**Product brief: 45 degree up elbow for the 360 mm fibre raceway**

**Who and why**
- Installers hang open-topped raceway above racks in data centres and telecom rooms. They need a fitting that turns a run upward by 45 degrees without harming the loose fibre patch cords in it.

**Goals and targets**
- Cord bend radius never under 38 mm; no sharp edge in the cords' path.
- Carries 50 N of cords without yielding or lasting sag.
- Length at most 230 mm, with one end level.
- Mass at most 550 g; it is fitted overhead.
- Fitted and swapped without tools, and without unplugging a cord.
- 0 to 55 °C, indoors. UL 94 V-0 material; UL 2024 for the raceway.

**Must fit our system**
- Channel: 360 mm inside, measured just above the 12 mm inside corners; sides 102.5 mm high flaring 2 degrees, outer skin 2.5 mm from the cable face.
- Coupler: released by hand and slides along the channel; covers 43 mm of straight channel at each end. Five locks, each 15 mm long, slide in from the end: three below the floor (centre and 147 mm to each side), and one on each side, centred 24.5 mm below the rim.
- Lock slot: 20 mm inside from 0.5 mm off the skin, 12 mm opening, 13 mm deep, at most 25 mm over its outside (corner and root radii up to 1 mm allowed). Lips stand 3 to 5 mm and 10 to 13 mm from the skin; the side slots stand upright, so there distances from the skin are measured at the upper lip.
- Optional cover: rests 12 mm below the rim. At mid-bend, one hook a side (13 × 8 mm) needs a 1.5 mm hold, 14.3 mm below the rim.

**Business**
- 5,000 a year; middle-priced.
- We are a plastics moulder with light machining. Our moulds' slides run only square to the mould's opening direction and to one another. The press injects at up to 150 MPa.

---

**What the bend must do for the cords**

Slack cords lie on the floor. Taut cords lift toward the rim, which is nearer the centre of the bend, so the rim sets the least radius.

A straight channel cut and joined at a mitre would be simple, but its rims meet at a corner, and a taut cord would kink there. I use a true arc with the rim at 38 mm. The floor, 102.5 mm further out, then turns at 140.5 mm.

A larger arc is possible. The 230 mm length limit would allow a rim radius of about 74 mm, but the longer arc adds about 60 g and makes the mould harder to fill. I have drawn 38 mm, which leaves nothing for moulding tolerance, so the rim radius must grow by at least that tolerance before release.

Each leg is straight for 55 mm. The coupler needs 43 mm; the other 12 mm leaves flat places for 9 mm ejector pins before the bend starts. Over the slot tips, the length is 55 + (156 + 55) × cos 45° = 204 mm.

**One moulding, or a trough with rails added**

Five slots at each end make ten per elbow, or 50,000 a year. A thermoformed trough can't form their lips, so every slot would be a separate rail to bond in position. Extrusion makes good slots but can't make the bend. A folded steel trough of only 0.8 mm has about 1,200 cm² of skin and weighs about 750 g before any rail is added, which is over the limit.

I choose one injection moulding with all ten slots in it. At 5,000 a year, one cavity is enough.

The material is flame-retardant rigid PVC, coloured through. It is stiff, resists fire by its chemistry and suits a middle price better than a polycarbonate blend. The skin is 2.5 mm, as the coupler requires. The rim narrows to about 1.9 mm and the slot cheeks to about 1.85 mm at their tips, so the compound's V-0 rating must hold at those thicknesses.

**Opening the mould on a part with two directions**

The mould opens along the bisector of the bend, so each leg lies 22.5 degrees from the parting plane. The core forms the cable face, rims, flange tops and end faces. The cavity forms the underside.

The side slots start 12 mm below the rim, exactly where the cover needs its seat. One flange does both jobs: its top carries the cover, and near the ends it is the upper cheek of the side slot. It runs on round the bend with a down-turned lip, which stiffens the wall.

**Slots that no core can reach along the leg**

The natural way to form a lipped slot is a blade drawn out along the leg. The two legs are 45 degrees apart, and our slides run only square to one another, so that is ruled out.

Moulding each cheek solid and machining the slot afterwards is the next idea. The cheek would be (25 − 12) / 2 = 6.5 mm thick on a 2.5 mm skin, and would sink and trap voids.

Instead, each cheek is a web, 2.3 mm thick at its root, with ribs standing on its inner side. Nine slits part the ribs at a 4.5 mm pitch. Under the floor, the slits slant 22.5 degrees so that the cavity can draw out of them. On each side, one slide moving straight outward cores the slots of both legs.

A gang broach then makes one stroke along each end and cuts two grooves through the ribs, 0.5 to 3 mm and 5 to 10 mm from the slot's root. What remains is an inner and an outer lip, each a row of teeth. The opening is 12 mm at its narrowest. The grooves are 20 mm wide and stay at least 0.2 mm off the webs, so the broach cuts ribs only and leaves the moulded R0.6 roots whole.

A 15 mm lock meets at least three teeth on each cheek, wherever it stops.

**Holding the cover without another slide**

At mid-bend, a window 15 mm long and 10 mm wide passes through each flange beside the wall. A catch 5 mm long stands 1.5 mm out from the wall inside it, leaving about 8.5 mm for the 8 mm hook. The catch's ramp lies 30 degrees from the draw, so the hook rides down it and snaps underneath. The core forms the ramp and the cavity forms the holding face through the same window, so the catch needs no moving steel.

**Filling it**

From one gate at the centre of the belly, the far rim corner is about 300 mm away, or 120 wall thicknesses. I plan three gates across the underside, where their marks are away from the cords. Even so, I expect filling to take nearly all of the press's 150 MPa. An easy-flow grade is needed. The pressure must be worked out from that grade's flow data before the mould is cut, and the first shots must confirm it.

**Where 50 N goes**

Take the floor alone as a flat strip 330 mm wide, spanning the full 204 mm without help from the walls. The moment is 50 × 204 / 8 = 1,275 N·mm, the section modulus is 330 × 2.5² / 6 = 344 mm³, and the stress is 3.7 MPa. Rigid PVC yields at about 50 MPa at room temperature.

For the slots, put the whole load on the three floor locks of one end: 17 N a lock, or 2.8 N on each of six teeth. The narrowest inner tooth is about 1.8 mm wide and 2 mm thick, and reaches 4.2 mm from its web. Its stress is 2.8 × 4.2 / (1.8 × 2² / 6), about 10 MPa.

**From press to ceiling**

The part is ejected, cooled on a fixture that keeps its ends square, broached at both ends, cleared of chips and gauged. It has no inserts or screws. The couplers and cover are existing system parts.

On site, a coupler goes onto the level channel, the elbow butts against it, and the coupler slides over the joint until its five locks engage. The raised end follows in the same way, then the cords and the cover.

To swap the elbow, any cover is taken off, the cords are lifted out through the open top and supported, and both couplers are slid back. The elbow then drops along the bisector of its bend. Each millimetre of drop opens both joints by sin 22.5° = 0.38 mm, so the neighbours stay in place.

**Check against the brief**

- **Bend radius, 38 mm:** drawn at exactly 38 mm at the rim, with no margin, so not shown for the moulded part until that radius is raised. The cover must not let cords rise above the rim; to be tested with the cover on.
- **No sharp edge:** met by the 12 mm corner blends, the R0.8 rim edges and a 0.5 mm chamfer on the cable side of each end. The ejector marks on the floor are 0.1 mm deep and must be free of burrs.
- **50 N without yielding:** met by the sums above at room temperature. Strength and lasting sag at 55 °C are to be tested.
- **Length, 230 mm:** met, 204 mm.
- **Mass, 550 g:** met. About 300 cm³ of skin and flanges plus 30 cm³ of rails, at 1.4 g/cm³, is about 460 g.
- **Channel, coupler and cover sizes:** met as drawn; moulded ends to be gauged.
- **No tools, no unplugging:** met by the open top and the way the elbow drops out, with hand-released couplers. Taking a cover off by hand is to be tested.
- **0 to 55 °C:** to be tested, with impact at the cold end.
- **Fire:** V-0 comes with the compound grade; UL 2024 is to be tested.
- **Middle price:** not costed.

The weak spots are my own trade-offs. The toothed lips add a machining step and chips to clear, and they give a lock less bearing than an unbroken lip. The first rib of each floor cheek is the thickest place, because the slits slant away from it. At its tip it reaches about 6.6 mm, as much as the solid cheek I ruled out. Any sink there is off the cable face, but voids would weaken the lip, so this rib must be cored too; that isn't in the model yet. Filling pressure has little margin.

design.py (build123d, millimetres) builds the pieces and their assembly, and ends with product, the parts list, where each made piece names the folder of its shop programs. Its other words: bodies: what moves as one, the first standing still; order: each copy with the way it comes from, and how far; stands: false if it is held, hung or bolted down; mounted: what a wall, door or bench holds; part_of: the larger machine; carries: the load of its use; yearly: how many are made in a year; spec: the ratings, loads, sizes and flows of such a product; tools: tool points with their payload.

FILE: design.py
"""45 degree up elbow for a 360 mm fibre raceway: one moulding in flame-retardant rigid PVC."""
import math

from build123d import *


# Trough. Each end butts against the next section of the run, and the system's 360 mm coupler bridges the joint.
TURN = 45
WIDTH = 360  # inside, where the blends meet the walls
END_H = 118  # rim to rail tips
LEG = 55  # straight, at each end of the bend
RIM_R = 38  # the fibre's least bend radius, 1.5 in
WALL = 2.5
FLARE = 2  # degrees, each side wall, as on the system's other fittings
BLEND_R = 12  # floor to wall, inside
DRAFT = 1  # degrees
ROOT_R = 0.6  # at the roots of flanges, cheeks and lips
END_CHAMFER = 0.5  # on the cable face, so that a step at a joint turns no sharp edge to the cords
EJECTOR_D, EJECTOR_DEPTH = 9, 0.1  # the pins' marks on floor and flanges
EJECTOR_X, EJECTOR_AT = 163, 5  # across the floor; along the leg from the bend

# Seat for a snap-on cover: rim, flange, and a window with a catch. The cover and its hook, sold apart
RIM_H, RIM_EDGE_R = 12, 0.8
LIP_DRAFT = 3  # the flange's lip runs on round the bend
WINDOW_L = 15
CATCH_L, CATCH_OUT = 5, 1.5
CATCH_LAND, CATCH_LEAD_IN = 1, 30  # the catch's profile

# Rails, five at each end: T-slots for the locks of the system's coupler.
RAIL_PITCH = 147
RAIL_W, RAIL_H = 25, 13
RAIL_L = 43  # where the rails under the floor end
SLOT_W, SLOT_GAP = 20, 12  # between the cheeks; between the lips, at the least
INNER_LIP_AT, INNER_LIP_T, OUTER_LIP_T = 3, 2, 3
# No core can draw along a leg, so the lips are cut from ribs about as thick as the wall, with slits between them
SLITS, SLIT_W = 9, 2
WEB_CLEAR, SKIN_CLEAR = 0.2, 0.5  # the grooves stop so far short of the cheeks' webs and of the trough

# Radii about the axis of the bend, which is the piece's X axis; Z bisects the bend.
FLANGE_R = RIM_R + RIM_H
SIDE_RAIL_R, FOOT_R = FLANGE_R + RAIL_W / 2, FLANGE_R + RAIL_W
UNDER_R, LIP_R = SIDE_RAIL_R - SLOT_W / 2 - WEB_CLEAR, SIDE_RAIL_R - SLOT_GAP / 2
TIP_R = RIM_R + END_H
BELLY_R = TIP_R - RAIL_H
FLOOR_R = BELLY_R - WALL
LEG_START = Plane.XZ.rotated((-TURN / 2, 0, 0))
LEG_ENDS = [Plane(Rot(0, 0, half_turn) * LEG_START.offset(LEG).location) for half_turn in (0, 180)]


def lean(height, angle=DRAFT):
    return height * math.tan(math.radians(angle))


def wall(radius, out=WALL):
    """A point of the right wall, so far out from its cable face."""
    return WIDTH / 2 + out + lean(FLOOR_R - BLEND_R - radius, FLARE), -radius


# A rail is drawn hanging from y = 0, its mouth at z = 0. On a side wall, its upper cheek is the flange.
FLANGE_X, SIDE_RAIL_X = wall(FLANGE_R)[0], wall(LIP_R)[0]
SIDE_RAILS = [Location((side * SIDE_RAIL_X, -SIDE_RAIL_R), side * 90) for side in (1, -1)]
FLOOR_RAILS = [Pos(i * RAIL_PITCH, -BELLY_R) for i in (-1, 0, 1)]
EMBED = WALL / 2  # how far rails and catches reach into the wall
OUTER_LIP_AT = RAIL_H - OUTER_LIP_T
LIP_X, TIP_X = SIDE_RAIL_X + OUTER_LIP_AT + WEB_CLEAR, SIDE_RAIL_X + RAIL_H
GROOVES = [(SKIN_CLEAR, INNER_LIP_AT), (INNER_LIP_AT + INNER_LIP_T, OUTER_LIP_AT)]  # from, to: out from the rail's root


def trough_section():
    """Floor, flared walls, rims, and the flanges with their down-turned lips."""
    with BuildSketch() as section:
        Polygon((0, -BELLY_R), wall(BELLY_R), wall(UNDER_R), (LIP_X, -UNDER_R), (LIP_X + lean(LIP_R - UNDER_R, LIP_DRAFT), -LIP_R),
                (TIP_X, -LIP_R), (TIP_X, -FLANGE_R), wall(FLANGE_R), (FLANGE_X - lean(RIM_H), -RIM_R),
                wall(RIM_R, 0), wall(FLOOR_R, 0), (0, -FLOOR_R), align=None)
        fillet(section.vertices().sort_by_distance(wall(BELLY_R))[0], BLEND_R + WALL)
        fillet(section.vertices().sort_by_distance(wall(FLOOR_R, 0))[0], BLEND_R)
        fillet(section.vertices().group_by(Axis.Y)[-1], RIM_EDGE_R)
        fillet([section.vertices().sort_by_distance(root)[0] for root in (wall(FLANGE_R), wall(UNDER_R), (LIP_X, -UNDER_R))], ROOT_R)
        mirror(about=Plane.YZ)
    return section.sketch


def rails_section():
    """The five rails of one end, before they are cored."""
    with BuildSketch() as section:
        Polygon(wall(FOOT_R, EMBED), (TIP_X, -FOOT_R), (TIP_X, -FLANGE_R), wall(FLANGE_R, EMBED), align=None)
        mirror(about=Plane.YZ)
        with Locations(*FLOOR_RAILS):
            Trapezoid(RAIL_W, RAIL_H, 90 - DRAFT, rotation=180, align=(Align.CENTER, Align.MIN))
    return section.sketch


def rail_core(slant):
    """The room moulded into a rail: the gap between its lips, and the slits, which slant along the steel's draw."""
    hanging = (Align.CENTER, Align.MAX)
    with BuildPart() as core:
        with BuildSketch() as between_webs:
            Trapezoid(SLOT_W + 2 * (WEB_CLEAR + lean(RAIL_H)), RAIL_H, 90 - DRAFT, align=hanging)
            fillet(between_webs.vertices().group_by(Axis.Y)[-1], ROOT_R)
        extrude(amount=-RAIL_L)
        with BuildSketch(Plane.ZY), Locations((-RAIL_L / 2, -INNER_LIP_AT)), GridLocations(SLIT_W + WALL, 0, SLITS, 1):
            Trapezoid(SLIT_W, 2 * RAIL_H, 90 - DRAFT, rotation=-slant)
        extrude(amount=RAIL_W, both=True, mode=Mode.INTERSECT)
        with BuildSketch():
            Trapezoid(SLOT_GAP + 2 * lean(RAIL_H), RAIL_H, 90 - DRAFT, align=hanging)
        extrude(amount=-RAIL_L)
    return core.part


def groove_section():
    """The two grooves along a rail that leave its inner and outer lips."""
    with BuildSketch() as section:
        for start, end in GROOVES:
            with Locations((0, -(start + end) / 2)):
                RectangleRounded(SLOT_W, end - start, ROOT_R)
    return section.sketch


def moulding():
    """The elbow as it leaves the mould."""
    section, end = LEG_START * trough_section(), LEG_ENDS[0]
    with BuildPart() as body:
        # Straight legs, each with three rails under the floor and one on either wall
        extrude(section, LEG, dir=end.z_dir)
        extrude(end * rails_section(), RAIL_L, dir=-end.z_dir)
        roots = [(rail.position.X + side * RAIL_W / 2, -BELLY_R) for rail in FLOOR_RAILS for side in (1, -1)]
        roots += [(side * wall(FOOT_R)[0], -FOOT_R) for side in (1, -1)]
        along_leg = body.edges().filter_by(Axis((0, 0, 0), end.z_dir))
        fillet([along_leg.sort_by_distance(end.from_local_coords(root))[0] for root in roots], ROOT_R)
        chamfer(body.edges().sort_by_distance(end.from_local_coords((0, -FLOOR_R)))[0], END_CHAMFER)
        for rails, slant in ((FLOOR_RAILS, TURN / 2), (SIDE_RAILS, 0)):
            core = rail_core(slant)
            add([end.location * rail * core for rail in rails], mode=Mode.SUBTRACT)
        # Ejector marks
        for x, radius in ((EJECTOR_X, FLOOR_R), ((FLANGE_X + TIP_X) / 2, FLANGE_R)):
            with BuildSketch(Plane.XY.rotated((-TURN / 2, 0, 0)).offset(-radius)), Locations((x, -EJECTOR_AT), (-x, -EJECTOR_AT)):
                Circle(EJECTOR_D / 2)
            extrude(amount=-EJECTOR_DEPTH, mode=Mode.SUBTRACT)
        mirror(about=Plane.XZ)
        # The bend between the legs
        revolve(section, Axis.X, TURN)
        # A window through each flange, from wall to lip
        with BuildSketch(Plane.XY.offset(-UNDER_R)), GridLocations(FLANGE_X + LIP_X, 0, 2, 1):
            Rectangle(LIP_X - FLANGE_X, WINDOW_L)
        extrude(amount=2 * WALL, both=True, mode=Mode.SUBTRACT)
        # A ramped catch on the wall in each window
        ramp_h = lean(EMBED + CATCH_OUT, 90 - CATCH_LEAD_IN)
        with BuildSketch(Plane.XZ):
            with Locations((FLANGE_X, -UNDER_R)):
                Polygon((-EMBED, 0), (CATCH_OUT, 0), (CATCH_OUT, CATCH_LAND), (-EMBED, CATCH_LAND + ramp_h), align=None)
            mirror(about=Plane.YZ)
        extrude(amount=CATCH_L / 2, both=True)
    return body.part


def make_elbow():
    grooves = groove_section()
    with BuildPart() as elbow:
        add(moulding())
        with BuildSketch(*LEG_ENDS), Locations(*FLOOR_RAILS, *SIDE_RAILS):
            add(grooves)
        extrude(amount=-RAIL_L, mode=Mode.SUBTRACT)
    return elbow.part


if __name__ == "__main__":
    elbow = make_elbow()
    assembly = Compound(children=[
        Location((0, 0, TIP_R), (TURN / 2, 0, 0)) * elbow,  # Elbow-1
    ])

product = {
    "name": "Fibre raceway 45 degree up elbow",
    "yearly": 5000,
    "pieces": {"Elbow": {"folder": "elbow", "material": "PVC", "finish": "#fdbb14 plastic"}},
    "bodies": {"frame": ["Elbow-1"]},
    "order": [{"put": ["Elbow-1"]}],
    "stands": False,
    "mounted": ["Elbow-1"],  # held only at its two ends, by couplers that are sold apart
    "part_of": "overhead fibre raceway",
    "carries": [{"on": ["Elbow-1"], "newtons": 50}],  # patch cords that fill half the section
    "spec": {  # passive: no watts, air, coolant or current
        "size": [396, 205, 168],
        "grams": 450,
        "celsius": [0, 55],
        "mates": [["Elbow-1", "360 mm fibre raceway coupler"]],
        # Both couplers are unlocked by hand and slid back along their neighbours. The elbow then drops out along
        # the bisector of the bend
        "swap": {"pull": [0, math.sin(math.radians(TURN / 2)), -math.cos(math.radians(TURN / 2))], "grip": "Elbow-1", "tools": False},
    },
}
